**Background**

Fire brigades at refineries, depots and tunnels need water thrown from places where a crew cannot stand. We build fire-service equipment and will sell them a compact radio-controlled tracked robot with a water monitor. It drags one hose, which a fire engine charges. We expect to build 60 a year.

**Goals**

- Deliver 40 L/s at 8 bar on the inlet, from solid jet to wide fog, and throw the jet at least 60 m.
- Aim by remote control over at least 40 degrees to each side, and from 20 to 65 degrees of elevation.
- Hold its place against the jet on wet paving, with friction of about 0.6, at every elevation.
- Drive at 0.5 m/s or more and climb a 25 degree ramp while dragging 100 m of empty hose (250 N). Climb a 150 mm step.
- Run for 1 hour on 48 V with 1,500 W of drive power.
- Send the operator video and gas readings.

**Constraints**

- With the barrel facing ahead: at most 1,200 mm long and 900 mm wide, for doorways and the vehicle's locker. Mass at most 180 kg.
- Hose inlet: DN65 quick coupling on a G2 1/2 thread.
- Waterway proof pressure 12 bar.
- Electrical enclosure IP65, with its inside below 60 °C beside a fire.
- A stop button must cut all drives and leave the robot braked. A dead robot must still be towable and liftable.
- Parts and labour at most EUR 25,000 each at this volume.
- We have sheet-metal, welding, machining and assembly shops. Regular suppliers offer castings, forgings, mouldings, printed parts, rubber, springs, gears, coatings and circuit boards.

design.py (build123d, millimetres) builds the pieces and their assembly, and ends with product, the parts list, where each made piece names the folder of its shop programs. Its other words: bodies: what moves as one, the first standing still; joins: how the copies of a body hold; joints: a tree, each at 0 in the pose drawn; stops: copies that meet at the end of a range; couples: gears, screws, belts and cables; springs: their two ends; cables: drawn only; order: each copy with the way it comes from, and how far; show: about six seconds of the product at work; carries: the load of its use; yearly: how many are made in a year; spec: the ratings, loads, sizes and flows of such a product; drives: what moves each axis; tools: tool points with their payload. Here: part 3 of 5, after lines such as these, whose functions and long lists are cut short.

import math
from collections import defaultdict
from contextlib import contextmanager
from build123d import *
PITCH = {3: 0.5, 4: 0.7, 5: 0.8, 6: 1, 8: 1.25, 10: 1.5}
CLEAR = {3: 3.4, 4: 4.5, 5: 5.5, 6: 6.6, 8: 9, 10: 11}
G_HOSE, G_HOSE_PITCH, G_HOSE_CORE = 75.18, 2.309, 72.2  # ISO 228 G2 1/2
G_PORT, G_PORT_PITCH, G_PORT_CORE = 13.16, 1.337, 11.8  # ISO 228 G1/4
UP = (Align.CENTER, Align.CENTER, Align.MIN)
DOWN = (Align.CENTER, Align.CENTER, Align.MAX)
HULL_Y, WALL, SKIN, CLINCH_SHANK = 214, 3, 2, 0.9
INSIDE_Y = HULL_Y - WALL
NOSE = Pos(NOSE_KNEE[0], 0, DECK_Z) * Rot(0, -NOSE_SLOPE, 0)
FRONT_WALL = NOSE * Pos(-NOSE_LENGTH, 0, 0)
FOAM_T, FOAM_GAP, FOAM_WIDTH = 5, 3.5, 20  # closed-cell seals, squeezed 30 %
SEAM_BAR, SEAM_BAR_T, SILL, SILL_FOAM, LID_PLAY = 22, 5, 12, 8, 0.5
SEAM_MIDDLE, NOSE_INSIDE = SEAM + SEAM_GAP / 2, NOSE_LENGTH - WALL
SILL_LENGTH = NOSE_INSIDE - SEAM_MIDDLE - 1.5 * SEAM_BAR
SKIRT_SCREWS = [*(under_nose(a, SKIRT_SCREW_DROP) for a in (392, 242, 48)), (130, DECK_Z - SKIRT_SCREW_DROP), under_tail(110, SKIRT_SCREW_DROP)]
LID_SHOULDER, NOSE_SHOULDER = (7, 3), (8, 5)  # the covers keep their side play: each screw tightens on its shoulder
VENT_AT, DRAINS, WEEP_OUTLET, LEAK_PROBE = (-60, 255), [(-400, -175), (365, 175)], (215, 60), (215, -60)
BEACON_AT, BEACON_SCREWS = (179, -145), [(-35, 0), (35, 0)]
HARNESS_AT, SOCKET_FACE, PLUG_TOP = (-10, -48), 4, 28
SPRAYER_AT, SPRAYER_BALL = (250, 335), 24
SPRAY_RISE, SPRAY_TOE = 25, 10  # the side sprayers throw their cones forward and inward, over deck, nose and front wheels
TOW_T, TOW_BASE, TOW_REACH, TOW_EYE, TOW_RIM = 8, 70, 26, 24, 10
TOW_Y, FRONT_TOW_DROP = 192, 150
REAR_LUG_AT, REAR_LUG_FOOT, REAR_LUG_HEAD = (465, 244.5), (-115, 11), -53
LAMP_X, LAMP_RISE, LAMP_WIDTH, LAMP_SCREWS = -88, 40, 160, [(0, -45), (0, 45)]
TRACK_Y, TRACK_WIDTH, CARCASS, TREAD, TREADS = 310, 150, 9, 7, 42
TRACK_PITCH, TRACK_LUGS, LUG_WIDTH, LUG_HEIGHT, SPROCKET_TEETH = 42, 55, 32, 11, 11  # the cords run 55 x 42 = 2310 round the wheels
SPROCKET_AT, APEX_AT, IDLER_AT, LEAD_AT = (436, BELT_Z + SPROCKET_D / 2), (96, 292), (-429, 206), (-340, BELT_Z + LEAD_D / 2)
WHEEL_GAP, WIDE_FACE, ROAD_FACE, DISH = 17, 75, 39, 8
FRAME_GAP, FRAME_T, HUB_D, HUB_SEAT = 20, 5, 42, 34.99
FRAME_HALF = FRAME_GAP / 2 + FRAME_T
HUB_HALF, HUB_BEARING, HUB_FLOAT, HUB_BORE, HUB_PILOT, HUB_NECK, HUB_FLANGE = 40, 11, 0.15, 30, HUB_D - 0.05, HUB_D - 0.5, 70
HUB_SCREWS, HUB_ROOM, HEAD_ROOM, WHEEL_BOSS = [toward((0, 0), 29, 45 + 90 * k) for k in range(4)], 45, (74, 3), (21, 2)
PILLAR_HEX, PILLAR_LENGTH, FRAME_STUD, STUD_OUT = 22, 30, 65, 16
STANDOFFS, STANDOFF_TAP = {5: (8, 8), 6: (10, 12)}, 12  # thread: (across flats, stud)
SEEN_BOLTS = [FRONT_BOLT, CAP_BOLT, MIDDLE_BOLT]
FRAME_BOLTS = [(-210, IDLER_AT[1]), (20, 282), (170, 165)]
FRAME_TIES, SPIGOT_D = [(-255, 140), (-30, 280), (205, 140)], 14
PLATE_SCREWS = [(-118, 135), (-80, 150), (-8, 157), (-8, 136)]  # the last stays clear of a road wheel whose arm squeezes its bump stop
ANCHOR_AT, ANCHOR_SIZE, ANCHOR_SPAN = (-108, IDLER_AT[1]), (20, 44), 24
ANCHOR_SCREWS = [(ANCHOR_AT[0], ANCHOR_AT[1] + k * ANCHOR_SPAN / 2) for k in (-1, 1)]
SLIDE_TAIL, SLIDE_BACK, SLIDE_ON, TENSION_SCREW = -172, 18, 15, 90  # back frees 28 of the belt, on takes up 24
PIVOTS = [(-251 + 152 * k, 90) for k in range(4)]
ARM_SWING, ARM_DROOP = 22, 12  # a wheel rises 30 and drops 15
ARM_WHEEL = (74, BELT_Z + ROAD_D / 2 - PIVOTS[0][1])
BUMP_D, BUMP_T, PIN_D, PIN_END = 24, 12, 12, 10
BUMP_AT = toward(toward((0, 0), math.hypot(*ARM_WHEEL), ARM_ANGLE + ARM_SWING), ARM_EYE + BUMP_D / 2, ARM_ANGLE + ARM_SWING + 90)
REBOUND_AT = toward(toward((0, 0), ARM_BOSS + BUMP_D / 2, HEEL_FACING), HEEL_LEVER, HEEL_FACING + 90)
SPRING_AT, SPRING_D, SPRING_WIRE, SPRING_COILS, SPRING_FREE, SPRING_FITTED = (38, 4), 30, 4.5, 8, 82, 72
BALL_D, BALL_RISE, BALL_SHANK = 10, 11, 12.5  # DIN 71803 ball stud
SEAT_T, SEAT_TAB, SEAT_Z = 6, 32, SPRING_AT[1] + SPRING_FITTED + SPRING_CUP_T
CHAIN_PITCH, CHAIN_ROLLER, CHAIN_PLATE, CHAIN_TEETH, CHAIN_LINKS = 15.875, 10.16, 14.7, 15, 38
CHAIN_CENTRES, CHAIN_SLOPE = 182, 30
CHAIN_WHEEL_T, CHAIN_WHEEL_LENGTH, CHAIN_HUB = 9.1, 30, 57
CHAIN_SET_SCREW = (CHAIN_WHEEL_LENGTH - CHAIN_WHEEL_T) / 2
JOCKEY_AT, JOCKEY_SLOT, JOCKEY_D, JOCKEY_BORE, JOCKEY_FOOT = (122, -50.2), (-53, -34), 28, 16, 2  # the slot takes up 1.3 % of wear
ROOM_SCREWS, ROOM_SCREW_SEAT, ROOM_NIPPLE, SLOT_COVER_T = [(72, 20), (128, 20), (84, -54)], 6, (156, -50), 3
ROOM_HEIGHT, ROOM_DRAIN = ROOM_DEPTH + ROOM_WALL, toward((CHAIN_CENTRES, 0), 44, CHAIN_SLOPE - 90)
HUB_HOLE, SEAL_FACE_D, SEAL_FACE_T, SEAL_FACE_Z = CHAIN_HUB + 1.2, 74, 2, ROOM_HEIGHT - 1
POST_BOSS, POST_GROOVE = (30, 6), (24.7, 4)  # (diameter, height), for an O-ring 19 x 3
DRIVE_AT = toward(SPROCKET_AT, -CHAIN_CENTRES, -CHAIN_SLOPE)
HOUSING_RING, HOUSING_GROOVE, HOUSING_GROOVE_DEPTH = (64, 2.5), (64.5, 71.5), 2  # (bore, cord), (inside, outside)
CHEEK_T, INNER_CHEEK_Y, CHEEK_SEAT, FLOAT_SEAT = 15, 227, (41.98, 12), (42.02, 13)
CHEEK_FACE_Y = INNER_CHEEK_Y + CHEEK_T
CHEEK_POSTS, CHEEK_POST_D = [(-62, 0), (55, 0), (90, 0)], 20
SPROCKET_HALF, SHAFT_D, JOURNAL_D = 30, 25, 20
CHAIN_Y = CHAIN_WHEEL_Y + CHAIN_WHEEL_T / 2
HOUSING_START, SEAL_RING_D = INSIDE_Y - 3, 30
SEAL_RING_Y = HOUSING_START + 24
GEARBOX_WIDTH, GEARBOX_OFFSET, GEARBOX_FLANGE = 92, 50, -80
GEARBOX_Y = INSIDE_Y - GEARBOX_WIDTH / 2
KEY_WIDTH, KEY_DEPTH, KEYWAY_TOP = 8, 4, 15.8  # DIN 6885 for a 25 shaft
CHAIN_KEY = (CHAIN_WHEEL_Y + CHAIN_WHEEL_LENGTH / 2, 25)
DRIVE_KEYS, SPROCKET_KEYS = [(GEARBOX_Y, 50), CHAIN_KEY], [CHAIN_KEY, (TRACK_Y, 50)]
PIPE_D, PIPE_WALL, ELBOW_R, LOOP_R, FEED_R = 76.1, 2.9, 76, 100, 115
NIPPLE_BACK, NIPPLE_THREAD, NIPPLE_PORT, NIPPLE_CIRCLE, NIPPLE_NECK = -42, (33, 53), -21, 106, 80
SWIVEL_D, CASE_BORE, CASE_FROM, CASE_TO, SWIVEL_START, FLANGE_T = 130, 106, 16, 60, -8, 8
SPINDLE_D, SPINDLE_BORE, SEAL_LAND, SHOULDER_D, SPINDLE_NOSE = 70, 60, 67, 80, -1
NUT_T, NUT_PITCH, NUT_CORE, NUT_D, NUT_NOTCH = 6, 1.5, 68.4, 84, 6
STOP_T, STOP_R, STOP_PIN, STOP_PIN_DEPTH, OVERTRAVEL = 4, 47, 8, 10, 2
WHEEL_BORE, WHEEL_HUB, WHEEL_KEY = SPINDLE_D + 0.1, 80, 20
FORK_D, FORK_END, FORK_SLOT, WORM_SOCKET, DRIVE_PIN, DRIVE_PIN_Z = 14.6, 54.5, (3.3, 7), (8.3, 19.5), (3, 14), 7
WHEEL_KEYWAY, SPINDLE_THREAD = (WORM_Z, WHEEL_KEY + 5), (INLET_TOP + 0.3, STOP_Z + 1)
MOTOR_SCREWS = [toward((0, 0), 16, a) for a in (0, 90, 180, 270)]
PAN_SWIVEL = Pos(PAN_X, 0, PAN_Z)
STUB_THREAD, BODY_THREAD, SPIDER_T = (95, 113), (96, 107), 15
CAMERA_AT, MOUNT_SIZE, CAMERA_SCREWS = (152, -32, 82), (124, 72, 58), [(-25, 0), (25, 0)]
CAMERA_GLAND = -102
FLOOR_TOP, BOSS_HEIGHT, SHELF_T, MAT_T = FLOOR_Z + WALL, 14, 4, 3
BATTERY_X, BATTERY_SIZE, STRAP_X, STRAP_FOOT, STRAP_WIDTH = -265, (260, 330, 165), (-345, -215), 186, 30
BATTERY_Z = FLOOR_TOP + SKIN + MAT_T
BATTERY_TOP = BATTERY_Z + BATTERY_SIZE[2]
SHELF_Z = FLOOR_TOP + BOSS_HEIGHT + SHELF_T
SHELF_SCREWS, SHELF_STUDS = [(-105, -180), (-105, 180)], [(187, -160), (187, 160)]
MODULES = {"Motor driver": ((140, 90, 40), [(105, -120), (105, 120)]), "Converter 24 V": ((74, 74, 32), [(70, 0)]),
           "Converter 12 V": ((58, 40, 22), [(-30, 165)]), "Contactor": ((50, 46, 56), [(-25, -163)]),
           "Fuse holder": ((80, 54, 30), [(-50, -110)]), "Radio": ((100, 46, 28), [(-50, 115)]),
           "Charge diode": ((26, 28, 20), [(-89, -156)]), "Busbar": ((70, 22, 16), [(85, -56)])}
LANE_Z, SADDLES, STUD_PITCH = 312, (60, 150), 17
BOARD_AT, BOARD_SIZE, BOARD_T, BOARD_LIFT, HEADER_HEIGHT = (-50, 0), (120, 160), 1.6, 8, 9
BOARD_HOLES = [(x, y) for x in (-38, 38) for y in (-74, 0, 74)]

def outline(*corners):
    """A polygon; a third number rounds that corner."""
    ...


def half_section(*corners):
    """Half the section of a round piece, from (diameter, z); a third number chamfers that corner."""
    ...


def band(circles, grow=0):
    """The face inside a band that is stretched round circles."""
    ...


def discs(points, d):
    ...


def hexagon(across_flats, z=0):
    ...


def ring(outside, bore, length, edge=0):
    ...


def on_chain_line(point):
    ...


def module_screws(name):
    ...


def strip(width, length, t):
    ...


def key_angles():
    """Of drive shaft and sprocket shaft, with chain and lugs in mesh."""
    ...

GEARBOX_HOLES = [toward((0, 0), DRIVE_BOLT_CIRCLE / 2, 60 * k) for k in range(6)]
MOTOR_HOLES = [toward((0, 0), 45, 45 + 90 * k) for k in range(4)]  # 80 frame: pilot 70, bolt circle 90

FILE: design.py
def make_pressure_sensor():
    """Its hexagon lies outside the nipple's flange, where a spanner can turn it."""
    with BuildPart() as sensor:
        add(panel_part(G_PORT, 10, (20, 0), (20, 16), (22, 16), (22, 40, 2), (12, 40), (12, 52, 0.5), (0, 52)))
        extrude(hexagon(24, 16), 10)
    return sensor.part


def make_hose_clamp():
    with BuildPart() as clamp:
        add(ring(PIPE_D + 1.6, PIPE_D, 10))
        with Locations((PIPE_D / 2 + 5, 0, 5)):
            Cylinder(4.6, 24, rotation=(90, 0, 0))
    return clamp.part


def camera_section(grow, low):
    return outline((-44 - grow, low, 4), (44 + grow, low, 4), (44 + grow, 82 + grow, 34 + grow), (-44 - grow, 82 + grow, 34 + grow))


def make_camera():
    """Looks along +x, and stands on z = 0."""
    with BuildPart() as camera:
        extrude(Plane.YZ * camera_section(0, 0), 125, both=True)
        extrude(Plane.XZ * outline((-116, 0, 6), (112, 0, 5), (112, 90), (-94, 90), (-123, 34, 30)), 50, both=True, mode=Mode.INTERSECT)
        for x in (-88, 94):
            extrude(Plane.YZ.offset(x) * (camera_section(1, -1) - camera_section(-1, 1)), 1.5, mode=Mode.SUBTRACT)  # seams of the end caps
        extrude(Plane.YZ.offset(112) * discs([(0, 42)], 60), 2)  # bezel
        extrude(Plane.YZ.offset(114) * discs([(0, 42)], 50), -6, mode=Mode.SUBTRACT)
        extrude(Plane.YZ.offset(110) * outline((-14, -5, 2), (14, -5, 2), (14, 9, 2), (-14, 9, 2)), 6)  # latch
        extrude(discs(CAMERA_SCREWS, 6), 12, mode=Mode.SUBTRACT)
        extrude(discs([(CAMERA_GLAND, 0)], 16), -12)  # gland
    return camera.part


def make_camera_hood():
    with BuildPart() as hood:
        with BuildSketch(Plane.YZ):
            add(camera_section(3, 0))
            add(outline((-52, 26), (52, 26), (52, 31, 2), (46, 39), (-46, 39), (-52, 31, 2)))  # flared lips
            add(discs([(k * x, z) for k in (-1, 1) for x, z in ((45.5, 54), (35.5, 73.5))], 5))  # ribs
            add(camera_section(0, -10), mode=Mode.SUBTRACT)
        extrude(amount=160, both=True)
        extrude(Plane.XZ * outline((-118, 28), (120, 28, 10), (156, 70, 15), (156, 90), (-90, 90)), 55, both=True, mode=Mode.INTERSECT)
    return hood.part


def make_camera_window():
    with BuildPart() as glass:
        extrude(Plane.YZ.offset(108) * discs([(0, 42)], 50), 3)
    return glass.part


def make_work_lamp():
    """Shines along -x; the origin is its pivot."""
    half = LAMP_WIDTH / 2
    with BuildPart() as lamp:
        extrude(Plane.XZ * outline((-32, -30, 4), (46, -30, 29), (46, 30, 29), (-32, 30, 4)), half, both=True)
        with Locations((36, 0, 0)):
            with GridLocations(0, 11, 1, 13):
                Box(44, 6, 70, mode=Mode.SUBTRACT)  # cooling fins
        with Locations((-32, 0, 0)):
            Box(6, LAMP_WIDTH - 12, 48, mode=Mode.SUBTRACT)
        for y in (-half, half):
            with BuildSketch(Plane.XZ.offset(y)):  # end caps: a rim, a hub and four screw heads stand proud
                add(outline((-27, -25, 2), (41, -25, 24), (41, 25, 24), (-27, 25, 2)))
                Circle(12, mode=Mode.SUBTRACT)
                add(discs([(x, z) for x in (-20, 20) for z in (-18, 18)], 6), mode=Mode.SUBTRACT)
            extrude(amount=1.5, both=True, mode=Mode.SUBTRACT)
            extrude(Plane.XZ.offset(y) * outline((-4, 28), (12, 28), (8, 41, 3), (0, 41, 3)), math.copysign(6, -y))  # lug
        with Locations((0, -half, 0), (0, half, 0)):
            Cylinder(4, 32, rotation=(90, 0, 0), mode=Mode.SUBTRACT)
    return lamp.part


def make_lamp_lens():
    with BuildPart() as lens:
        with Locations((-30.5, 0, 0)):
            Box(3, LAMP_WIDTH - 12, 48)
    return lens.part


def make_beacon():
    with BuildPart() as base:
        revolve(half_section((0, 0), (138, 0), (138, 4), (112, 4), (112, 44, 2), (0, 44)), Axis.Z)
        extrude(discs(BEACON_SCREWS, 5), 12, mode=Mode.SUBTRACT)
    return base.part


def make_beacon_lens():
    with BuildPart() as lens:
        revolve(Plane.XZ * outline((51, 44), (54, 44), (52, 106, 12), (0, 106), (0, 103), (49, 103, 9)), Axis.Z)
    return lens.part


def make_beacon_guard():
    with BuildPart() as guard:
        add(ring(138, 118, 4).moved(Pos(0, 0, 4)))
        for z in (52, 94):
            revolve(half_section((120, z, 1), (130, z, 1), (130, z + 4, 1), (120, z + 4, 1)), Axis.Z)
        hoop = outline((63, 6), (63, 115, 18), (-63, 115, 18), (-63, 6), (-59.5, 6), (-59.5, 111.5, 14.5), (59.5, 111.5, 14.5), (59.5, 6))
        for angle in (0, 60, 120):
            extrude(Rot(0, 0, angle) * (Plane.XZ * hoop), 1.75, both=True)
    return guard.part


def panel_part(neck, depth, *head):
    """A round part for a panel hole: the head above z = 0, the threaded neck below."""
    with BuildPart(mode=Mode.PRIVATE) as part:
        revolve(half_section((0, -depth), (neck, -depth, 0.5), (neck, 0), *head), Axis.Z)
    return part.part


def make_whip_aerial():
    return panel_part(12, 14, (26, 0), (26, 14, 3), (15, 22), (13, 70), (9, 74), (9, 168), (3, 176), (2.4, 340), (0, 340))


def make_video_aerial():
    return panel_part(12, 14, (24, 0), (24, 16, 2), (20, 18), (18, 62, 4), (0, 62))


def socket_of(d):
    with BuildPart() as body:
        add(panel_part(d, 9, (d, SOCKET_FACE + 9, 0.5), (0, SOCKET_FACE + 9)))
        extrude(hexagon(d + 4), SOCKET_FACE)
    return body.part


def plug_of(d):
    with BuildPart() as body:
        revolve(half_section((d, SOCKET_FACE + 1), (d + 5, SOCKET_FACE + 1, 0.8), (d + 5, 17, 0.8), (d + 1, 17), (d + 1, PLUG_TOP, 3), (0, PLUG_TOP),
                             (0, SOCKET_FACE + 9), (d, SOCKET_FACE + 9)), Axis.Z)
    return body.part


def make_deck_socket():
    return socket_of(20)


def make_harness_plug():
    return plug_of(20)


def make_lamp_socket():
    return socket_of(12)


def make_lamp_plug():
    return plug_of(12)


def make_drain_valve():
    with BuildPart() as valve:
        add(panel_part(12, 8, (18, 0), (18, 1.2, 0.8), (0, 1.2)))
        Hole(3)
    return valve.part


def hose_nipple_of(d, depth, across):
    with BuildPart() as nipple:
        add(panel_part(d, depth, (d, 4), (4.2, 4), (4.2, 10), (5, 10), (4, 14), (0, 14)))
        extrude(hexagon(across), 4)
        Hole(1.25)
    return nipple.part


def make_weep_nipple():
    return hose_nipple_of(5, 5, 7)


def make_weep_outlet():
    return hose_nipple_of(12, 8, 17)


def make_leak_probe():
    return strip(20, 32, 9)


def make_heat_probe():
    return strip(20, 12, 6)


def make_vent():
    return panel_part(12, 10, (17, 0), (17, 8, 2), (0, 8))


def make_sprayer():
    with BuildPart() as sprayer:
        add(panel_part(12, 18, (15, 0), (15, 20), (19, 20), (19, 32, 3), (0, 32)))
        extrude(hexagon(19), 9)
        Hole(1.5)
    return sprayer.part


def make_angle_sprayer():
    """Its tip points along +x, and a little toward the wall."""
    tip = ring(15, 3, 26, 2)
    with BuildPart() as sprayer:
        add(panel_part(12, 18, (15, 0), (15, SPRAYER_BALL), (0, SPRAYER_BALL)))
        extrude(hexagon(19), 9)
        with Locations((0, 0, SPRAYER_BALL)):
            Sphere(11, rotation=(90, 0, 180))
            with Locations(Rot(0, 90 + SPRAY_TOE, 0)):
                add(tip)
                Cylinder(1.5, 12, align=UP, mode=Mode.SUBTRACT)
        with Locations((0, 0, SPRAYER_BALL + 3)):
            Cylinder(2, SPRAYER_BALL + 22, align=DOWN, mode=Mode.SUBTRACT)
    return sprayer.part


def make_stop_button():
    return panel_part(22, 13, (29.5, 0), (29.5, 11, 1), (0, 11))


def make_stop_head():
    with BuildPart() as head:
        revolve(Plane.XZ * outline((0, 11), (9, 11), (9, 20), (20, 20, 1.5), (20, 39, 9), (0, 39)), Axis.Z)
    return head.part


def make_stop_contacts():
    with BuildPart() as block:
        with Locations((0, 0, -13)):
            Box(20, 38, 34, align=DOWN)
    return block.part


def make_main_switch():
    with BuildPart() as switch:
        add(panel_part(22, 40, (36, 0), (36, 5, 2), (22, 5), (22, 9), (0, 9)))
        extrude(Plane.YZ * outline((-19, 7, 2), (19, 7, 2), (19, 19, 5), (-19, 19, 5)), 4, both=True)
    return switch.part


def make_charge_socket():
    return panel_part(22, 26, (32, 0), (32, 3), (26, 3), (26, 7), (29, 7), (29, 14, 2), (0, 14))


def make_push_button():
    return panel_part(16, 28, (19, 0), (19, 2, 0.8), (13, 2), (13, 4, 0.5), (0, 4))


def make_pilot_lamp():
    return panel_part(8, 20, (10, 0), (10, 3, 1.5), (0, 3))


def make_charge_gauge():
    with BuildPart() as gauge:
        add(panel_part(12, 16, (14, 0), (14, 2), (0, 2)))
        with BuildSketch():
            RectangleRounded(20, 52, 3)
        extrude(amount=5)
        with Locations((0, 0, 5)):
            Box(13, 44, 1.6, mode=Mode.SUBTRACT)
    return gauge.part


def make_gas_head():
    with BuildPart() as head:
        add(panel_part(22, 16, (100, 0), (100, 20), (106, 20), (106, 36, 3), (92, 36), (90, 42, 1.5), (68, 42, 1.5), (68, 34), (0, 34)))
        with Locations((0, 0, 22)):
            with PolarLocations(56, 12):
                Cylinder(5, 16, align=UP, mode=Mode.SUBTRACT)  # grip flutes of the screw lid
    return head.part


def make_gas_window():
    with BuildPart() as glass:
        with Locations((0, 0, 34)):
            Cylinder(34, 3, align=UP)
    return glass.part


def make_gas_cell():
    return panel_part(12, 12, (26, 0), (26, 12), (30, 12), (30, 52, 2), (18, 52), (18, 50), (0, 50))


def make_battery():
    with BuildPart() as battery:
        Box(*BATTERY_SIZE, align=UP)
        fillet(battery.edges().filter_by(Axis.X), 4)
        with Locations((BATTERY_SIZE[0] / 2 - 24, -110, BATTERY_SIZE[2]), (BATTERY_SIZE[0] / 2 - 24, -50, BATTERY_SIZE[2])):
            Box(48, 38, 16, align=UP)  # keyed two-pole sockets: load and charge
        grip = outline((-80, 0), (-70, 30, 12), (70, 30, 12), (80, 0), (73, 0), (65, 25, 7), (-65, 25, 7), (-73, 0))
        extrude(Pos(0, 0, BATTERY_SIZE[2]) * (Plane.YZ * grip), 12, both=True)
    return battery.part


def module_of(name, fins=0):
    length, width, height = MODULES[name][0]
    with BuildPart() as module:
        with BuildSketch():
            RectangleRounded(length + 24, min(width, 60) - 8, 4)
            with GridLocations(length + 12, 0, 2, 1):
                Circle(CLEAR[4] / 2, mode=Mode.SUBTRACT)
        extrude(amount=3)
        with BuildSketch():
            RectangleRounded(length, width, 3)
        extrude(amount=height)
        if fins:
            with Locations((12, 0, height)):
                with GridLocations(0, 9, 1, fins):
                    Box(length - 24, 5, 12, mode=Mode.SUBTRACT)
        with Locations((10 - length / 2, 0, height)):
            Box(14, width - 8, 8, align=UP)  # sockets
    return module.part


def make_motor_driver():
    return module_of("Motor driver", 9)


def make_converter_24_v():
    return module_of("Converter 24 V", 7)


def make_converter_12_v():
    return module_of("Converter 12 V", 3)


def make_contactor():
    return module_of("Contactor")


def make_fuse_holder():
    return module_of("Fuse holder")


def make_charge_diode():
    return module_of("Charge diode")


def make_busbar():
    length, width, height = MODULES["Busbar"][0]
    with BuildPart() as busbar:
        with BuildSketch():
            RectangleRounded(length + 24, width, 4)
            with GridLocations(length + 12, 0, 2, 1):
                Circle(CLEAR[4] / 2, mode=Mode.SUBTRACT)
        extrude(amount=3)
        Box(length, width, height, align=UP)
        with GridLocations(STUD_PITCH, 0, 4, 1):
            Cylinder(2.5, height + 8, align=UP)
    return busbar.part


def make_radio():
    return module_of("Radio", 4)

def make_wire_saddle():
    with BuildPart() as saddle:
        extrude(Plane.YZ * (outline((-19, 0), (19, 0), (19, 34, 5), (-19, 34, 5)) - outline((-17, 2), (17, 2), (17, 32, 3), (-17, 32, 3))), 5, both=True)
        Box(28, 38, 2, align=UP)
    return saddle.part


def tie_of(d):
    """Drawn round a round part and two leads of 5 that lie on its +x side."""
    wrapped = [((0, 0), d / 2), ((d / 2 + 2.5, -2.6), 2.5), ((d / 2 + 2.5, 2.6), 2.5)]
    with BuildPart() as tie:
        extrude(band(wrapped, 1.1) - band(wrapped), 1.8, both=True)
        with Locations((0, -d / 2 - 2.5, 0)):
            Box(6, 4, 5.5)
    return tie.part


def make_motor_tie():
    return tie_of(41.8)


def make_elbow_tie():
    return tie_of(PIPE_D)


def make_board_spacer():
    return ring(6, 3.2, BOARD_LIFT)


def make_clinch_nut():
    with BuildPart() as nut:
        revolve(half_section((6, -CLINCH_SHANK), (8.75, -CLINCH_SHANK), (8.75, 0), (11, 0), (11, 4), (6, 4)), Axis.Z)
    return nut.part


# Bore, outside and width; 7013 is a crossed roller bearing
BEARINGS = {"6002": (15, 32, 9), "6202": (15, 35, 11), "6004": (20, 42, 12), "6005": (25, 47, 12), "7013": (70, 100, 13)}
RING_GRAMS = {"6002": (10, 20), "6202": (15, 30), "6004": (23, 46), "6005": (28, 52), "7013": (150, 200)}
PANEL_NUTS = {8: (11, 3, 0.75), 12: (17, 4, 1), 16: (19, 3, 1), 20: (24, 3, 1.5), 22: (27, 5, 1.5)}  # across flats, height, pitch
STANDARDS = {"Cap": "ISO4762", "Button": "ISO7380", "Hex": "ISO4017", "Sunk": "ISO10642", "Set": "ISO4026"}
# head diameter or size across flats, head height, key
HEADS = {"Cap": {3: (5.5, 3, 2.5), 4: (7, 4, 3), 5: (8.5, 5, 4), 6: (10, 6, 5), 8: (13, 8, 6), 10: (16, 10, 8)},
         "Button": {4: (7.6, 2.2, 2.5), 5: (9.5, 2.75, 3), 6: (10.5, 3.3, 4), 8: (14, 4.4, 5)},
         "Hex": {6: (10, 4, 0), 8: (13, 5.3, 0), 10: (16, 6.4, 0)}, "Sunk": {4: (8.96, 0, 2.5), 8: (17.92, 0, 5), 10: (22.4, 0, 6)}, "Set": {6: (6, 0, 3)}}


def make_screw(kind, d, length):
    across, height, key = HEADS[kind][d]
    head = {"Cap": [(d, 0), (across, 0), (across, height, d / 12)],
            "Button": [(d, 0), (across, 0), (across, 0.15 * height), (0.9 * across, 0.42 * height), (0.7 * across, 0.78 * height), (0.48 * across, height)],
            "Hex": [(d, height)], "Sunk": [(d, (d - across) / 2), (across, 0)], "Set": [(d, 0)]}[kind]
    with BuildPart() as screw:
        revolve(half_section((0, -length), (d, -length, min(0.12 * d, 0.6)), *head, (0, height)), Axis.Z)
        if key:
            extrude(hexagon(key, height), -0.42 * d, mode=Mode.SUBTRACT)
        else:
            extrude(hexagon(across), height)
    return screw.part


def make_lid_screw():
    d, length = LID_SHOULDER
    with BuildPart() as screw:
        add(panel_part(5, 7, (d, 0), (d, length), (11, length), (11, length + 2.7, 1.2), (0, length + 2.7)))
        extrude(hexagon(3, length + 2.7), -2.5, mode=Mode.SUBTRACT)
    return screw.part


def make_nose_screw():
    d, length = NOSE_SHOULDER
    with BuildPart() as screw:
        add(panel_part(6, 8, (d, 0), (d, length), (0, length)))
        extrude(hexagon(10, length), 3.5)
    return screw.part


def make_nut(d, across, height):
    with BuildPart() as nut:
        extrude(hexagon(across), height)
        Hole(d / 2)
    return nut.part


def make_pivot_nut():
    with BuildPart() as nut:
        extrude(hexagon(13), 6.8)
        revolve(half_section((0, 6.8), (12.2, 6.8), (10.4, 9.2), (0, 9.2)), Axis.Z)
        Hole(4)
    return nut.part


def make_frame_stud():
    return panel_part(10, FRAME_STUD, (0, 0))


def make_standoff(d):
    across, stud = STANDOFFS[d]
    with BuildPart() as standoff:
        add(panel_part(d, stud, (0, 0)))
        extrude(hexagon(across), PILLAR_LENGTH)
        extrude(Plane.XY.offset(PILLAR_LENGTH) * discs([(0, 0)], d), -STANDOFF_TAP - 2, mode=Mode.SUBTRACT)
    return standoff.part


def make_bearing_ring(number, outer):
    bore, outside, width = BEARINGS[number]
    split = bore + (0.47 if number == "7013" else 0.32) * (outside - bore)
    return ring(outside, split + 0.2, width, 0.3) if outer else ring(split, bore, width)


def make_key(width, height, length):
    with BuildPart() as key:
        with BuildSketch():
            SlotOverall(length, width)
        extrude(amount=height)
        chamfer(key.faces().filter_by(Plane.XY).edges(), 0.3)
    return key.part


def make_pin(d, length):
    with BuildPart() as pin:
        revolve(half_section((0, 0), (d, 0, d / 10), (d, length, d / 10), (0, length)), Axis.Z)
    return pin.part


def make_o_ring(bore, cord):
    with BuildPart() as seal:
        Torus((bore + cord) / 2, cord / 2)
    return seal.part


# The pieces

STEEL, STAINLESS, ALLOY, SHAFT_STEEL, BRONZE = "mild steel S235", "stainless steel 304", "aluminium 6061-T6", "alloy steel 42CrMo4", "phosphor bronze"
BLACK, RED, ANODISED, POLISHED, BARE = "#141416 paint", "#d8201c paint", "black anodised", "polished stainless steel", "aluminium"
pieces = {}


def made(material, finish, *names):
    for name in names:
        pieces[name] = {"folder": name.lower().replace(" ", "_"), "material": material, "finish": finish}


def bought(name, sold_as, material, finish, grams, *threads):
    pieces[name] = {"bought": sold_as, "material": material, "finish": finish, "grams": grams, **({"threads": list(threads)} if threads else {})}
    return name


def thread(d, start, end, male=False, pitch=None):
    return {"male": male, "d": d, "pitch": pitch or PITCH[d], "from": list(start), "to": list(end)}


def neck(d, length):
    return thread(d, (0, 0, 0), (0, 0, -length), True, PANEL_NUTS[d][2])


def coupling(d, male):
    return thread(d, (0, 0, SOCKET_FACE + 1), (0, 0, SOCKET_FACE + 9), male, PANEL_NUTS[d][2])


made(STEEL, BLACK, "Hull floor", "Hull side", "Rear wall", "Crossmember", "Seam bar", "Side sill", "Floor boss", "Shelf stud", "Tow lug", "Rear lug",
     "Lamp bracket", "Battery tray", "Battery strap", "Camera stem", "Camera mount")
made("aluminium 5052-H32", BLACK, "Deck", "Deck skirt", "Nose cover", "Nose skirt", "Hatch rail", "Console rail", "Console front", "Console back", "Hatch", "Console")
made("aluminium 6063-T6", BLACK, "Short coaming", "Long coaming", "Cover rib")
made(ALLOY, RED, "Side plate", "Rear plate")
made(ALLOY, ANODISED, "Frame plate", "Swing arm", "Idler slide", "Inner cheek", "Right inner cheek", "Outer cheek", "Sprocket half", "Drive housing", "Hull post",
     "Gear case", "Worm cap", "Motor plate", "Frame hub", "Arm hub", "Lead hub", "Idler hub", "Frame spacer", "Cheek post", "Sprocket spacer", "Cheek cover")
made(ALLOY, BARE, "Equipment shelf", "Plate spacer", "Plate pillar", "Cover sleeve", "Pivot cap",
     "Nozzle body", "Pattern sleeve", "Baffle", "Body pillar", "Sleeve pillar")
made("PA6", "#46464c plastic", "Front idler", "Lead wheel", "Apex roller")
made("PA6", "black plastic", "Road wheel", "Jockey roller")
made("PA12", "black plastic", "Chain case", "Right chain case")
made(STAINLESS, "stainless steel", "Road axle", "Frame pin", "Pivot sleeve", "Spring seat", "Tension block", "Spider", "Baffle stem", "Bearing keeper", "Seal face",
     "Frame tie", "Jockey stud", "Slot cover", "Cap shim", "Hand collar", "Pan cup", "Tilt cup", "Pan stop", "Tilt stop")
made(STAINLESS, POLISHED, "Feed pipe", "Loop pipe", "Inlet nipple", "Swivel inlet", "Pan spindle", "Tilt spindle", "Deck flange", "Tilt cover", "Barrel stub", "Camera lug")
made(SHAFT_STEEL, "steel", "Drive shaft", "Sprocket shaft", "Idler axle", "Apex axle", "Worm", "Ring nut")
made(BRONZE, "bronze", "Worm wheel", "Arm bush", "Spring cup")
made("spring steel", "zinc steel", "Spring")
made("rubber EPDM", "black rubber", "Deck gasket", "Wall gasket", "Inlet gasket", "Flange gasket", "Battery mat", "Bump stop")
made("foam", "black foam", "Hatch seal", "Console seal", "Nose seal", "Seam seal", "Top seal", "Strap pad")
made("FR4", "green plastic", "Control board")
pieces["Inlet nipple"]["threads"] = [thread(G_HOSE, *[(0, 0, z) for z in NIPPLE_THREAD], True, G_HOSE_PITCH)]
pieces["Barrel stub"]["threads"] = [thread(G_HOSE, *[(0, 0, z) for z in STUB_THREAD], True, G_HOSE_PITCH)]
pieces["Nozzle body"]["threads"] = [thread(G_HOSE, *[(0, 0, z) for z in BODY_THREAD], False, G_HOSE_PITCH)]
pieces["Ring nut"]["threads"] = [thread(SPINDLE_D, (0, 0, 0), (0, 0, NUT_T), False, NUT_PITCH)]
for spindle_name in ("Pan spindle", "Tilt spindle"):
    pieces[spindle_name]["threads"] = [thread(SPINDLE_D, *[(0, 0, z) for z in SPINDLE_THREAD], True, NUT_PITCH)]

GEARBOX = "right-angle hypoid gearbox size 50, 30:1, 130 N m, hollow shaft 25"
GEAR_MOTOR = "sealed planetary gear motor 42 mm, 24 V 45 W, 110 rpm, 2.7 N m, cross-drilled shaft, with multi-turn absolute encoder (SSI, RS-422) and flange seal, IP67"
ACTUATOR = "electric linear actuator 24 V 20 W, 400 N, 5 mm/s, stroke 25, end switches, IP67"
CAMERA, LAMP = "infrared camera 12 V 6 W in a weatherproof housing with hood", "LED work lamp 24 V 18 W, IP67"
BEACON, GAS = "guarded LED beacon with sounder and base gasket, 24 V 5 W, IP66", "gas transmitter 24 V 2 W with display"
STOP = "emergency stop switch, mushroom head 40, two NC contacts 24 V 10 A, IP67"
MOTOR = "brushless motor 48 V 750 W 3000 rpm, 80 frame, with encoder and 4 N m spring brake with cable release"
bought("Track", f"rubber track {TRACK_WIDTH} x {TRACK_PITCH} x {TRACK_LUGS}, aramid cords, flame-retardant", "rubber", "#2e2c2b rubber", 5800)
bought("Chain", f"roller chain 10B-1, simplex, straight plates, {CHAIN_LINKS} pitches", "steel", "blackened steel", 610)
bought("Chain wheel", "sprocket 10B-1, 15 teeth, bore 25, keyway 8", "steel C45", "blackened steel", 602, thread(6, *[(x, 0, CHAIN_SET_SCREW) for x in (CHAIN_HUB / 2, KEYWAY_TOP)]))
bought("Gearbox", GEARBOX, "aluminium", "#3b6ea5 paint", 2100,
       *[thread(8, (*p, k * GEARBOX_WIDTH / 2), (*p, k * (GEARBOX_WIDTH / 2 - 17))) for p in GEARBOX_HOLES for k in (-1, 1)],
       *[thread(5, (GEARBOX_FLANGE, GEARBOX_OFFSET + y, z), (GEARBOX_FLANGE + 12, GEARBOX_OFFSET + y, z)) for y, z in MOTOR_HOLES])
bought("Gearbox input", GEARBOX, "steel", "steel", 400)
bought("Gearbox output", GEARBOX, "steel", "steel", 1000)
bought("Drive motor", MOTOR, "aluminium", "black paint", 2550)
bought("Drive rotor", MOTOR, "steel", "steel", 1050)
bought("Release knob", "turn-to-lock pull knob M12 for two Bowden cables, sealed", STAINLESS, "black plastic", 60, neck(12, 14))
bought("V-ring", "V-ring shaft seal VA-55, for shafts of 53 to 58, nbr", "rubber", "black rubber", 5)
bought("Shaft seal", "rotary shaft seal 30 x 47 x 7, type AS, nbr", "rubber", "black rubber", 15.8)
bought("Seal ring", "inner ring IR 25 x 30 x 17, hardened stainless, plunge-ground for a shaft seal", "stainless steel 420", "ground steel", 28)
bought("Worm seal", "rotary shaft seal 15 x 26 x 7, type AS, nbr", "rubber", "black rubber", 5.8)
bought("Ball stud", "ball stud DIN 71803 C 10, M6, A2", STAINLESS, "stainless steel", 8, thread(6, (0, 0, 0), (0, 0, -BALL_SHANK), True))
bought("Grease nipple", "stainless cone-head lubricating nipple M6 x 1, DIN 71412", STAINLESS, "stainless steel", 3.1, thread(6, (0, 0, 0), (0, 0, -5.5), True))
bought("Gear motor", GEAR_MOTOR, "steel and zinc", "steel", 350, *[thread(4, (*p, 0), (*p, -8)) for p in MOTOR_SCREWS])
bought("Gear motor can", GEAR_MOTOR, "zinc steel", "black paint", 352)
bought("Gear motor shaft", GEAR_MOTOR, "steel C45", "steel", 11.8)
bought("Actuator", ACTUATOR, "aluminium", "grey paint", 480)
bought("Actuator rod", ACTUATOR, STAINLESS, "stainless steel", 70)
bought("Elbow", "butt-weld elbow 90 degrees, 76.1 x 2.9, radius 76", STAINLESS, POLISHED, 630)
bought("Hose coupling", "fire hose quick coupling DN65, swivelling, G2.5 female, with gasket", "aluminium", BARE, 550, thread(G_HOSE, (0, 0, 0), (0, 0, 20), False, G_HOSE_PITCH))
bought("Cooling valve", "solenoid water valve 24 V 6 W, G1/4 union inlet, 16 bar, with strainer and three compression outlets", "brass", "brass", 320, thread(G_PORT, (0, 0, 0), (0, 0, -10), True, G_PORT_PITCH))
bought("Pressure sensor", "pressure transmitter 0 to 16 bar, 24 V 0.5 W, 4 to 20 mA, G1/4, IP67", STAINLESS, "stainless steel", 90, thread(G_PORT, (0, 0, 0), (0, 0, -10), True, G_PORT_PITCH))
bought("Hose clamp", "worm-drive hose clamp 60 to 80", STAINLESS, "stainless steel", 26)
bought("Camera", CAMERA, "aluminium", "#ebe8dc paint", 950, *[thread(6, (*p, 0), (*p, 12)) for p in CAMERA_SCREWS])
bought("Camera hood", CAMERA, "aluminium", "#e9eeec paint", 200)
bought("Camera window", CAMERA, "glass", "black plastic", 15)
bought("Work lamp", LAMP, "aluminium", "black paint", 620, *[thread(8, (0, k * LAMP_WIDTH / 2, 0), (0, k * (LAMP_WIDTH / 2 - 16), 0)) for k in (-1, 1)])
bought("Lamp lens", LAMP, "PC", "white plastic", 25)
bought("Beacon", BEACON, "aluminium", "black paint", 600, *[thread(5, (*p, 0), (*p, 12)) for p in BEACON_SCREWS])
bought("Beacon lens", BEACON, "PC", "#ff9410 plastic", 95)
bought("Beacon guard", BEACON, STAINLESS, "stainless steel", 330)
bought("Whip aerial", "whip antenna 433 MHz, bulkhead mount", "ABS", "black plastic", 70, neck(12, 14))
bought("Video aerial", "stub antenna 2.4 GHz, bulkhead mount", "ABS", "black plastic", 35, neck(12, 14))
bought("Deck socket", "keyed panel socket M20, 14 poles 5 A, IP68", "brass", "black paint", 34, neck(20, 9), coupling(20, True))
bought("Harness plug", "keyed cable plug M20 with screw ring, 14 poles 5 A, IP68", "brass", "black paint", 38, coupling(20, False))
bought("Lamp socket", "keyed panel socket M12, IEC 61076-2-101, 4 A, IP68", "brass", "black paint", 14, neck(12, 9), coupling(12, True))
bought("Lamp plug", "keyed cable plug M12, IEC 61076-2-101, 4 A, IP68", "brass", "black paint", 14, coupling(12, False))
bought("Drain valve", "one-way enclosure drain M12, IP66", "brass", "nickel-plated", 7, neck(12, 8))
bought("Weep nipple", "hose nipple M5 for tube 6 x 4", "brass", "nickel-plated", 2.5, thread(5, (0, 0, 0), (0, 0, -5), True))
bought("Weep outlet", "bulkhead hose nipple M12 for tube 6 x 4", "brass", "nickel-plated", 16, neck(12, 8))
bought("Leak probe", "self-adhesive water leak probe 5 V 0.01 W, potted", "ABS", "black plastic", 8)
bought("Heat probe", "surface temperature probe NTC 10k, 5 V 0.01 W, to 200 C, potted", "aluminium", BARE, 4)
bought("Wire saddle", "self-adhesive cable clip, opening 34 x 30", "PA6", "black plastic", 5)
bought("Vent", "membrane breather M12, IP67", "PA6", "black plastic", 3, neck(12, 10))
bought("Sprayer", "bulkhead spray nozzle M12 with compression inlet 6", "brass", "brass", 70, neck(12, 18))
bought("Angle sprayer", "bulkhead ball-joint spray nozzle M12, full cone of 90 degrees, with compression inlet 6", "brass", "brass", 105, neck(12, 18))
bought("Stop button", STOP, "PA6", "black plastic", 14, neck(22, 13))
bought("Stop head", STOP, "PA6", "red plastic", 14)
bought("Stop contacts", STOP, "PA6", "grey plastic", 28)
bought("Main switch", "battery isolator switch 48 V 100 A, 22 mm", "PA6", "black plastic", 90, neck(22, 14))
bought("Charge socket", "charging socket 60 V 20 A with cap, 22 mm", "zinc", "nickel-plated", 55, neck(22, 14))
bought("Push button", "push button switch 16 mm, 24 V 2 A, IP67", STAINLESS, "stainless steel", 18, neck(16, 14))
bought("Pilot lamp", "LED pilot lamp 8 mm, 24 V 0.3 W", "brass", "chrome", 6, neck(8, 12))
bought("Charge gauge", "battery gauge 48 V 0.2 W, panel mount", "ABS", "black plastic", 15, neck(12, 12))
bought("Gas head", GAS, "aluminium", "#1f6fc0 paint", 650, neck(22, 16))
bought("Gas window", GAS, "glass", "#8c7478 plastic", 27)
bought("Gas cell", "multi-gas sensor cell 5 V 0.5 W with sintered cap", STAINLESS, "stainless steel", 150, neck(12, 12))
bought("Battery", "lithium battery pack 48 V 40 Ah with protection board (BMS), thermistor and carrying handle", "steel", "#27509b paint", 16000)
bought("Motor driver", "brushless motor driver 48 V 25 A, 50 A peak, CAN, with brake output", "aluminium", ANODISED, 620)
bought("Converter 24 V", "DC converter 48 V to 24 V 10 A, fused", "aluminium", BARE, 300)
bought("Converter 12 V", "DC converter 48 V to 12 V 3 A, fused", "aluminium", BARE, 90)
bought("Contactor", "DC contactor 48 V 100 A with precharge, coil 24 V 3 W", "PBT-GF30", "black plastic", 210)
bought("Fuse holder", "three-way fuse holder with an 80 A, a 20 A and a 10 A fuse, 58 V", "PBT-GF30", "red plastic", 125)
bought("Charge diode", "ideal-diode module 60 V 25 A, potted", "aluminium", ANODISED, 40)
bought("Busbar", "busbar 150 A with four M5 studs, on an insulating base", "PBT-GF30", "black plastic", 75)
bought("Radio", "control and video radio 12 V 8 W", "aluminium", "grey paint", 160)
bought("Board spacer", "nylon spacer 3.2 x 6 x 8", "PA6", "white plastic", 0.2)
bought("Wheel key", f"parallel key DIN6885 B 5 x 5 x {WHEEL_KEY}, steel C45", "steel C45", "steel", 3.9)
bought("Lid screw", "low-head socket shoulder screw M5, shoulder 7 x 3, A2", STAINLESS, "stainless steel", 3.6, thread(5, (0, 0, 0), (0, 0, -7), True))
bought("Nose screw", "hexagon-head shoulder screw M6, shoulder 8 x 5, A2", STAINLESS, "stainless steel", 6, thread(6, (0, 0, 0), (0, 0, -8), True))
bought("Washer M8", "large washer ISO7093 M8, 24 x 2, A2", STAINLESS, "stainless steel", 6.2)
bought("Washer M10", "large washer ISO7093 M10, 30 x 2.5, A2", STAINLESS, "stainless steel", 12)
bought("End washer", "penny washer M8, 30 x 1.5, A2", STAINLESS, "stainless steel", 7.7)
bought("Bolt sealing washer", "bonded washer M6, 6.7 x 11 x 1", STAINLESS, "stainless steel", 0.4)
bought("Port sealing washer", "bonded washer 13.7 x 20.6 x 2", STAINLESS, "stainless steel", 2)
bought("Motor tie", "cable tie 3.6 x 200, black, heat-stabilised", "PA6", "black plastic", 0.9)
bought("Elbow tie", "cable tie 3.6 x 300, black, heat-stabilised", "PA6", "black plastic", 1.3)
for size, (flats, stud_length) in STANDOFFS.items():
    bought(f"Standoff M{size}", f"male-female hexagon standoff M{size} x {PILLAR_LENGTH} + {stud_length}, {flats} across flats, A2", STAINLESS, "stainless steel", round(0.2 * flats ** 2),
           thread(size, (0, 0, 0), (0, 0, -stud_length), True), thread(size, (0, 0, PILLAR_LENGTH), (0, 0, PILLAR_LENGTH - STANDOFF_TAP)))
for band_name in ("Hose clamp", "Motor tie", "Elbow tie"):
    pieces[band_name]["flexible"] = True
CROSSED_ROLLER = "crossed roller bearing 70 x 100 x 13, split outer ring, 27.7 kN, sealed"
pieces["Housing O-ring"] = {"bought": "ORING {}x{}".format(*HOUSING_RING), "material": "rubber NBR"}
pieces["Clinch nut"] = {"bought": "CLINCH M6"}
pieces["Lock nut"] = {"bought": "ISO4032 M10"}
pieces["Pivot nut"] = {"bought": "ISO7040 M8", "finish": "stainless steel"}
pieces["Frame stud"] = {"bought": f"ROD M10x{FRAME_STUD}", "finish": "stainless steel"}
pieces["Drive pin"] = {"bought": "ISO2338 {}x{}".format(*DRIVE_PIN)}
pieces["Post O-ring"] = {"bought": "ORING 19x3", "material": "rubber NBR"}
pieces["Stop pin"] = {"bought": f"ISO2338 {STOP_PIN}x20"}
pieces["Swivel O-ring"] = {"bought": "ORING 66x3.55", "material": "rubber NBR"}
pieces["Cover O-ring"] = {"bought": "ORING 79.5x2", "material": "rubber NBR"}
pieces["Stub O-ring"] = {"bought": "ORING 70x3.55", "material": "rubber EPDM"}
pieces["Sleeve O-ring"] = {"bought": "ORING 84.5x3", "material": "rubber EPDM"}


# The copies, their bodies and joins, in the order of assembly

X, Y, Z = Vector(1, 0, 0), Vector(0, 1, 0), Vector(0, 0, 1)
FLIP = Rot(180, 0, 0)
places, bodies, joins, joints, couples, stops, springs, drives, order = defaultdict(list), defaultdict(list), [], [], [], [], [], [], []
benches = [order]


def axis_of(place, local=Z):
    return Vector(*[round(v, 6) for v in (place * Pos(local)).position - place.position])


def spot(place, *local):
    return [round(v, 3) for v in (place * Pos(*local)).position]


def along(place, z):
    return place * Pos(0, 0, z)


def upright(y, at=(0, 0), turn=0):
    """For a plate that is drawn in (x, z)."""
    return Pos(at[0], y, at[1]) * Rot(90, 0, 0) * Rot(0, 0, turn)


def facing(way, y, at, turn=0):
    """For a round piece whose z points to +y or -y."""
    return Location(Plane((at[0], y, at[1]), x_dir=X.rotate(Axis.Y, -turn), z_dir=Y * way))


def copy(name, place, body="frame"):
    places[name].append(place)
    bodies[body].append(f"{name}-{len(places[name])}")
    return bodies[body][-1]


def on_body(body, name):
    return next(part for part in bodies[body] if part.startswith(f"{name}-"))


def put(names, way=None, travel=60, **how):
    benches[-1].append({"put": names, **({"from": list(way), "travel": travel} if way is not None else {}), **how})
    return names


def fit(name, place, way=None, travel=60, body="frame", **how):
    return put([copy(name, place, body)], way, travel, **how)[0]


def drop(name, spots, travel=40, body="frame"):
    """Copies that each come down their own z."""
    return put([copy(name, place, body) for place in spots], axis_of(spots[0]), travel)


def screws(kind, d, length, spots, body="frame", travel=None):
    name = f"{kind} screw M{d}x{length}"
    pieces[name] = {"bought": f"{STANDARDS[kind]} M{d}x{length}", "finish": "stainless steel"}
    return drop(name, spots, travel or length + 1, body)


def join(how, first, *others):
    joins.extend([first, other, how] for other in others)


def lock(holder, threaded):
    join("glue", holder, *threaded)  # medium thread locker, which a key undoes


@contextmanager
def group(name):
    benches.append([])
    yield
    steps = benches.pop()
    benches[-1].append({"group": name, "steps": steps})


def hinge(name, on, place, axis=Y, **more):
    joints.append({"name": name, "type": "hinge", "on": on, "moves": name, "at": spot(place, 0, 0, 0), "axis": list(axis), **more})


def bearing(number, place, way, travel, inner_body, outer_body):
    names = [f"Bearing {number} inner ring", f"Bearing {number} outer ring"]
    sold_as = CROSSED_ROLLER if number == "7013" else "sealed ball bearing {}-2RS, {} x {} x {}".format(number, *BEARINGS[number])
    for name, grams in zip(names, RING_GRAMS[number]):
        bought(name, sold_as, "bearing steel", "ground steel", grams)
    return put([copy(name, place, body) for name, body in zip(names, (inner_body, outer_body))], way, travel)


def key(width, height, length, place, body):
    name = bought(f"Key {width}x{length}", f"parallel key DIN6885 A {width} x {height} x {length}, steel C45", "steel C45", "steel", round(width * height * length * 0.0074, 1))
    return drop(name, [place * Rot(0, 90, 0)], 10, body)


def shaft_key(shaft, which, body):
    return key(KEY_WIDTH, 7, which[1], shaft * Pos(SHAFT_D / 2 - KEY_DEPTH, 0, which[0]), body)


def in_panel(names, d, place, wall=SKIN):
    """A part that goes through a hole and takes a nut behind it."""
    put([copy(name, place) for name in names], axis_of(place), 45)
    _, height, pitch = PANEL_NUTS[d]
    nut = bought(f"Panel nut M{d}", f"panel nut M{d} x {pitch}", "brass", "nickel-plated", round(d * height / 14, 1), thread(d, (0, 0, 0), (0, 0, height), False, pitch))
    drop(nut, [along(place, -wall) * FLIP], {8: 20, 12: 18, 16: 28, 20: 10, 22: 40}[d])


def wheel_hub(name, hub_piece, axle_piece, middle, carrier, half=FRAME_HALF):
    """An axle that turns in two bearings."""
    with group(f"{name} hub"):
        hub = fit(hub_piece, middle, body=carrier)
        rings = [bearing("6202", along(middle, -half), -axis_of(middle), 20, name, carrier)]
        axle = fit(axle_piece, middle, axis_of(middle), half + WIDE_FACE, name)
        rings.append(bearing("6202", along(middle, half - HUB_BEARING), axis_of(middle), 70, name, carrier))
    for inner, outer in rings:
        join("press", axle, inner)
        join("press", hub, outer)
    return hub


def twin_wheel(name, piece, face, middle, carrier):
    halves, axle = [], next(part for part in bodies[name] if "axle" in part)
    for side in (middle, middle * FLIP):
        halves += drop(piece, [side], 60, name)
        drop("Washer M8", [along(side, face - DISH)], 20, name)
        lock(axle, screws("Button", 8, 16, [along(side, face - DISH + 2)], name))
    hinge(name, carrier, middle)
    return halves[0]


def chain_wheel(s, at, turn, body):
    place = facing(s, s * CHAIN_Y, at, turn)
    wheel = fit("Chain wheel", place, Y * s, 130, body)
    lock(wheel, screws("Set", 6, 6, [place * Pos(SHAFT_D / 2 + 9, 0, CHAIN_SET_SCREW) * Rot(0, 90, 0)], body, 15))
    return wheel


def assemble_hull():
    floor = fit("Hull floor", Location())
    bosses = [(x, k * STRAP_FOOT) for x in STRAP_X for k in (-1, 1)] + SHELF_SCREWS
    join("weld", floor, *drop("Floor boss", [Pos(x, y, FLOOR_TOP) for x, y in bosses]), *drop("Battery tray", [Pos(BATTERY_X, 0, FLOOR_TOP)]))  # MIG
    join("weld", floor, *drop("Shelf stud", [Pos(x, y, FLOOR_TOP) for x, y in SHELF_STUDS]))
    walls = [fit("Hull side", upright(s * (HULL_Y - WALL / 2)), Y * s) for s in (-1, 1)]
    join("weld", floor, *walls)
    join("weld", fit("Crossmember", along(PAN_SWIVEL, CASE_TO), Z), *walls)
    sill = along(NOSE, -SKIN - FOAM_GAP)
    for x in (SEAM_MIDDLE, NOSE_INSIDE - SEAM_BAR / 2):
        join("weld", *drop("Seam bar", [sill * Pos(-x, 0, -SEAM_BAR_T)]), *walls)
    join("weld", floor, "Seam bar-2")
    join("weld", floor, *[fit("Tow lug", FRONT_WALL * upright(s * TOW_Y, (0, -FRONT_TOW_DROP), 180), -axis_of(FRONT_WALL, X)) for s in (-1, 1)])
    for name, at in (("Drain valve", DRAINS[0]), ("Drain valve", DRAINS[1]), ("Weep outlet", WEEP_OUTLET)):
        in_panel([name], 12, Pos(*at, FLOOR_TOP), WALL)
    join("glue", floor, *drop("Leak probe", [Pos(*LEAK_PROBE, FLOOR_TOP)]), *drop("Heat probe", [HEAT_PROBE_AT], 20))
    for s, wall in zip((-1, 1), walls):
        join("weld", wall, *drop("Side sill", [sill * Pos(SEAM_BAR + SILL_LENGTH / 2 - NOSE_INSIDE, s * (INSIDE_Y - SILL / 2), -WALL)]))
        join("weld", wall, fit("Rear lug", upright(s * (HULL_Y + TOW_T / 2), REAR_LUG_AT), Y * s))
        join("press", wall, *drop("Clinch nut", [facing(-s, s * INSIDE_Y, at) for at in SKIRT_SCREWS], 10))
        posts = drop("Hull post", [facing(s, s * HULL_Y, at) for at in SEEN_BOLTS + FRAME_BOLTS])
        screws("Hex", 10, 20, [facing(-s, s * INSIDE_Y, at) for at in SEEN_BOLTS + FRAME_BOLTS])
        for holder, stud in zip(posts, drop("Frame stud", [facing(s, s * (TRACK_Y + FRAME_HALF + STUD_OUT), at) for at in SEEN_BOLTS])):
            lock(holder, [stud])
        in_panel(["Angle sprayer"], 12, facing(s, s * HULL_Y, SPRAYER_AT, 180 - SPRAY_RISE), WALL)
        in_panel(["Vent"], 12, facing(s, s * HULL_Y, VENT_AT), WALL)
        join("glue", wall, *drop("Wire saddle", [facing(-s, s * INSIDE_Y, (x, LANE_Z)) for x in SADDLES]))


def assemble_electrics():
    with group("electrics"):
        fit("Equipment shelf", Pos(0, 0, SHELF_Z - SHELF_T))
        for name, (_, spots) in MODULES.items():
            drop(name, [Pos(x, y, SHELF_Z) for x, y in spots])
            screws("Cap", 4, 8, [Pos(x, y, SHELF_Z + 3) for x, y in module_screws(name)])
        drop("Board spacer", [BOARD * Pos(x, y, -BOARD_LIFT) for x, y in BOARD_HOLES])
        drop("Control board", [BOARD], 70)
        screws("Cap", 3, 16, [BOARD * Pos(x, y, BOARD_T) for x, y in BOARD_HOLES])
    put(["@electrics"], path=[[-15, 0, 0], [0, 0, 13], [-255, 0, 0], [0, 0, 300]])
    screws("Cap", 6, 16, [Pos(x, y, SHELF_Z) for x, y in SHELF_SCREWS], travel=300)
    join("glue", "Battery tray-1", *drop("Battery mat", [Pos(BATTERY_X, 0, BATTERY_Z - MAT_T)], 300))
    drop("Battery", [Pos(BATTERY_X, 0, BATTERY_Z)], 300)
    for x in STRAP_X:
        join("glue", *drop("Strap pad", [Pos(x, 0, BATTERY_TOP)], 150), *drop("Battery strap", [Pos(x, 0, FLOOR_TOP + BOSS_HEIGHT)], 300))
    screws("Cap", 6, 12, [Pos(x, k * STRAP_FOOT, FLOOR_TOP + BOSS_HEIGHT + SKIN) for x in STRAP_X for k in (-1, 1)])


def assemble_drive(s, side):
    drive, sprocket, rotor, out = f"{side} drive", f"{side} sprocket", f"{side} rotor", Y * s
    (drive_turn, sprocket_turn), jockey, hand = key_angles(), f"{side} jockey", "right " * (s > 0)
    top, low = facing(s, 0, DRIVE_AT, drive_turn), facing(s, 0, SPROCKET_AT, sprocket_turn)
    box, hollow_end = upright(s * GEARBOX_Y, DRIVE_AT), GEARBOX_Y - GEARBOX_WIDTH / 2 + 3
    with group(f"{side} gearmotor"):
        motor = motor_place(s)
        _, *gearing = put([copy("Gearbox", box), copy("Gearbox input", motor, rotor), copy("Gearbox output", along(top, GEARBOX_Y), drive)])
        unit = put([copy("Drive motor", motor), copy("Drive rotor", motor, rotor)], -X, 40)
        screws("Cap", 5, 20, [motor * Pos(x, y, 10) for x, y in MOTOR_HOLES])
        with group(f"{side} drive shaft"):
            shaft = fit("Drive shaft", top, body=drive)
            shaft_key(top, DRIVE_KEYS[0], drive)
        put([f"@{side} drive shaft"], out, 100)
        drop("End washer", [along(top, hollow_end) * FLIP], 10, drive)
        lock(shaft, screws("Button", 8, 16, [along(top, hollow_end - 1.5) * FLIP], drive))
    put([f"@{side} gearmotor"], path=[[0, -s * 162, 0], [0, 0, 20], [450, 0, 0]])
    seat = facing(s, 0, DRIVE_AT)
    with group(f"{side} drive housing"):
        housing = fit("Drive housing", seat)
        fit("Housing O-ring", along(seat, HULL_Y + HOUSING_GROOVE_DEPTH / 2), -out, 15)
        for y in (HOUSING_START + 12, HOUSING_START):
            inner, outer = bearing("6005", along(seat, y), -out, 30, drive, "frame")
            join("press", shaft, inner)
            join("press", housing, outer)
        join("press", housing, fit("Shaft seal", along(seat, CHEEK_FACE_Y - 0.5) * FLIP, out, 10))
    put([f"@{side} drive housing"], out, 170)
    join("press", shaft, fit("Seal ring", along(seat, SEAL_RING_Y), out, 140, drive))  # no bearing passes over the seal's track, and no lip over a keyway
    face, stud = facing(s, s * CHEEK_FACE_Y, DRIVE_AT, -CHAIN_SLOPE), facing(s, s * CHEEK_FACE_Y, on_chain_line(JOCKEY_AT))
    with group(f"{side} inner cheek"):
        cheek = fit(f"{hand}inner cheek".capitalize(), face)
        drop("Cheek post", [facing(s, s * CHEEK_FACE_Y, on_chain_line(p)) for p in CHEEK_POSTS])
        screws("Sunk", 10, 30, [facing(-s, s * INNER_CHEEK_Y, on_chain_line(p)) for p in CHEEK_POSTS])
        drop("Jockey stud", [stud])
        drop("Slot cover", [along(stud, -CHEEK_T) * FLIP])
        screws("Hex", 8, 30, [along(stud, -CHEEK_T - SLOT_COVER_T) * FLIP])  # clamps the jockey in its slot; a spanner reaches it under the hull
        drop("Grease nipple", [facing(-s, s * INNER_CHEEK_Y, on_chain_line(ROOM_NIPPLE))], 10)
        drain = facing(-s, s * INNER_CHEEK_Y, on_chain_line(ROOM_DRAIN))
        drop("Bolt sealing washer", [drain], 10)
        screws("Hex", 6, 12, [along(drain, 1)])  # drain plug, at the case's lowest point
    put([f"@{side} inner cheek"], out, 150)
    screws("Sunk", 8, 45, [seat * Pos(x, y, CHEEK_FACE_Y) for x, y in GEARBOX_HOLES])
    shaft_key(top, CHAIN_KEY, drive)
    driver = chain_wheel(s, DRIVE_AT, drive_turn, drive)
    with group(sprocket):
        low_shaft = fit("Sprocket shaft", low, body=sprocket)
        shaft_key(low, CHAIN_KEY, sprocket)
        driven = chain_wheel(s, SPROCKET_AT, sprocket_turn, sprocket)
        shaft_key(low, SPROCKET_KEYS[1], sprocket)
        join("press", low_shaft, bearing("6004", along(low, CHEEK_FACE_Y - CHEEK_SEAT[1]), -out, 20, sprocket, "frame")[0])
    put([f"@{sprocket}"], out, 150)
    chain = fit("Chain", upright(s * CHAIN_Y, DRIVE_AT, -CHAIN_SLOPE), in_place="opened")
    roller = fit("Jockey roller", along(stud, JOCKEY_FOOT), out, 30, jockey)
    with group(f"{side} chain case"):
        join("glue", fit(f"{hand}chain case".capitalize(), face), *drop("Seal face", [along(axle, CHEEK_FACE_Y + SEAL_FACE_Z) for axle in (top, low)], 10))
        drop("Post O-ring", [face * Pos(*at, ROOM_HEIGHT + POST_GROOVE[1] / 2) for at in CHEEK_POSTS[1:]], 10)
    put([f"@{side} chain case"], out, 130)
    screws("Cap", 4, 12, [facing(s, s * (CHEEK_FACE_Y + ROOM_SCREW_SEAT), on_chain_line(p)) for p in ROOM_SCREWS], travel=35)
    for axle, wheel, body in ((top, driver, drive), (low, driven, sprocket)):
        join("press", wheel, fit("V-ring", along(axle, CHEEK_FACE_Y + SEAL_FACE_Z + SEAL_FACE_T), out, 110, body))
    halves = [fit("Sprocket half", facing(way, s * TRACK_Y, SPROCKET_AT, sprocket_turn), out, 100, sprocket) for way in (-s, s)]
    fit("Sprocket spacer", along(low, TRACK_Y + SPROCKET_HALF), out, 40, sprocket)
    hinge(jockey, "frame", along(stud, CHAIN_Y - CHEEK_FACE_Y))
    hinge(drive, "frame", along(top, CHAIN_Y))
    hinge(sprocket, "frame", along(low, TRACK_Y))
    hinge(rotor, "frame", motor, X)
    couples.append({"follows": rotor, "drive": drive, "ratio": 30, "between": gearing, "unit": True})
    couples.append({"follows": sprocket, "drive": drive, "between": [driven, driver], "belt": chain})
    couples.append({"follows": jockey, "drive": drive, "between": [roller, driver], "belt": chain, "crossed": True})
    drives.append({"joint": drive, "by": unit, "rated": 60, "peak": 120, "speed": 600, "brake": True})  # 2.39 N m x 30 x 0.84 for gearbox and chain; 0.77 m/s
    return cheek, halves, [(top, drive, shaft), (low, sprocket, low_shaft)]


def assemble_stops(s, side, number, pivot):
    """What the frame is closed over: a spring's seat, and the bump and rebound stop of its arm."""
    out, place, rubbers = Y * s, upright(s * TRACK_Y, pivot), []
    seat = Pos(pivot[0] + SPRING_AT[0], s * TRACK_Y, pivot[1] + SEAT_Z)
    with group(f"{side} seat {number}"):
        lock(fit("Spring seat", seat), screws("Cap", 6, 10, [seat * FLIP]))
    put([f"@{side} seat {number}"], out, 30)
    for at in (BUMP_AT, REBOUND_AT):
        pin = fit("Frame pin", place * Pos(*at), out, 35)
        rubbers.append(fit("Bump stop", place * Pos(*at, -BUMP_T / 2), out, 30))
        join("press", pin, rubbers[-1])
    return rubbers

def assemble_suspension(s, side, number, pivot, rubbers):
    arm, wheel, out, y = f"{side} arm {number}", f"{side} road wheel {number}", Y * s, s * TRACK_Y
    place, ball = upright(y, pivot), Pos(pivot[0] + SPRING_AT[0], y, pivot[1] + SPRING_AT[1])
    with group(arm):
        lever = fit("Swing arm", place, body=arm)
        join("press", lever, *drop("Arm bush", [place], 10, arm), *drop("Arm bush", [place * FLIP], 10, arm))
        drop("Pivot sleeve", [along(place, -FRAME_GAP / 2)], 25)
        join("press", lever, wheel_hub(wheel, "Arm hub", "Road axle", place * Pos(*ARM_WHEEL), arm))
        put([f"@{wheel} hub"], out, 50)
        lock(lever, drop("Ball stud", [along(ball, -BALL_RISE)], 15, arm))
        drop("Spring cup", [ball], 15, arm)
        spring, = drop("Spring", [ball], 15)
        fit("Spring cup", along(ball, SPRING_FITTED) * FLIP, Z, 15)
    put([f"@{arm}"], -Z, 130)  # into the closed frame; it goes in hanging, where its spring pushes with 65 N only
    screws("Hex", 8, 40, [facing(s, y + s * FRAME_HALF, pivot)])
    drop("Pivot nut", [facing(-s, y - s * FRAME_HALF, pivot)], 15)
    stops.extend({"joint": arm, "at": angle, "between": [lever, rubber]} for angle, rubber in zip((ARM_SWING, -ARM_DROOP), rubbers))
    hinge(arm, "frame", place, -Y, range=[-ARM_DROOP, ARM_SWING])
    springs.append({"copy": spring, "from": ["frame", spot(ball, 0, 0, SPRING_FITTED)], "to": [arm, spot(ball, 0, 0, 0)]})
    return wheel, "Road wheel", ROAD_FACE, place * Pos(*ARM_WHEEL), arm


def assemble_frame(s, side, cheek_bolts):
    """The frame is closed first, with no spring in it."""
    out, y, frame_face = Y * s, s * TRACK_Y, s * (TRACK_Y + FRAME_HALF)
    lead, apex, idler = (facing(s, y, at) for at in (LEAD_AT, APEX_AT, IDLER_AT))
    fit("Frame plate", upright(y - s * (FRAME_HALF - FRAME_T / 2)))
    rubbers = [assemble_stops(s, side, k + 1, pivot) for k, pivot in enumerate(PIVOTS)]
    wheel_hub(f"{side} lead wheel", "Lead hub", "Idler axle", lead, "frame", HUB_HALF)
    put([f"@{side} lead wheel hub"], out, 90)
    screws("Button", 6, 14, [lead * FLIP * Pos(*at, FRAME_HALF) for at in HUB_SCREWS])
    wheel_hub(f"{side} apex roller", "Frame hub", "Apex axle", apex, "frame")
    put([f"@{side} apex roller hub"], out, 90)
    with group(f"{side} slide"):
        fit("Idler slide", idler)
        wheel_hub(f"{side} front idler", "Idler hub", "Idler axle", idler, "frame", HUB_HALF)
        put([f"@{side} front idler hub"], out, 90)
        screws("Button", 6, 16, [idler * Pos(*at, FRAME_HALF) for at in HUB_SCREWS])
    put([f"@{side} slide"], out, 90)
    drop("Frame spacer", [facing(s, y, at) for at in SEEN_BOLTS + FRAME_BOLTS + cheek_bolts])
    drop("Frame tie", [facing(s, y - s * FRAME_GAP / 2, at) for at in FRAME_TIES])
    push = Pos(0, y, IDLER_AT[1]) * Rot(0, 90, 0)
    with group(f"{side} tensioner"):
        block = fit("Tension block", upright(y, ANCHOR_AT))
        screws("Hex", 10, TENSION_SCREW, [along(push, SLIDE_TAIL + TENSION_SCREW)])
        drop("Lock nut", [along(push, ANCHOR_AT[0] - ANCHOR_SIZE[0] / 2) * FLIP], 60)
    put([f"@{side} tensioner"], out, 30)
    screws("Button", 6, 12, [facing(-s, y - s * FRAME_HALF, at) for at in ANCHOR_SCREWS + FRAME_TIES])
    plate = fit("Frame plate", upright(y + s * (FRAME_HALF - FRAME_T / 2)), out, 70)
    screws("Button", 6, 12, [facing(s, frame_face, at) for at in FRAME_TIES])
    screws("Button", 6, 14, [lead * Pos(*at, FRAME_HALF) for at in HUB_SCREWS])
    lock(block, drop("Standoff M6", [facing(s, frame_face, at) for at in ANCHOR_SCREWS], 15))
    lock(plate, drop("Standoff M5", [facing(s, frame_face, at) for at in PLATE_SCREWS], 15))
    wheels = [assemble_suspension(s, side, k + 1, pivot, rubbers[k]) for k, pivot in enumerate(PIVOTS)]
    return wheels + [(f"{side} {piece.lower()}", piece, WIDE_FACE, place, "frame") for piece, place in (("Lead wheel", lead), ("Apex roller", apex), ("Front idler", idler))]
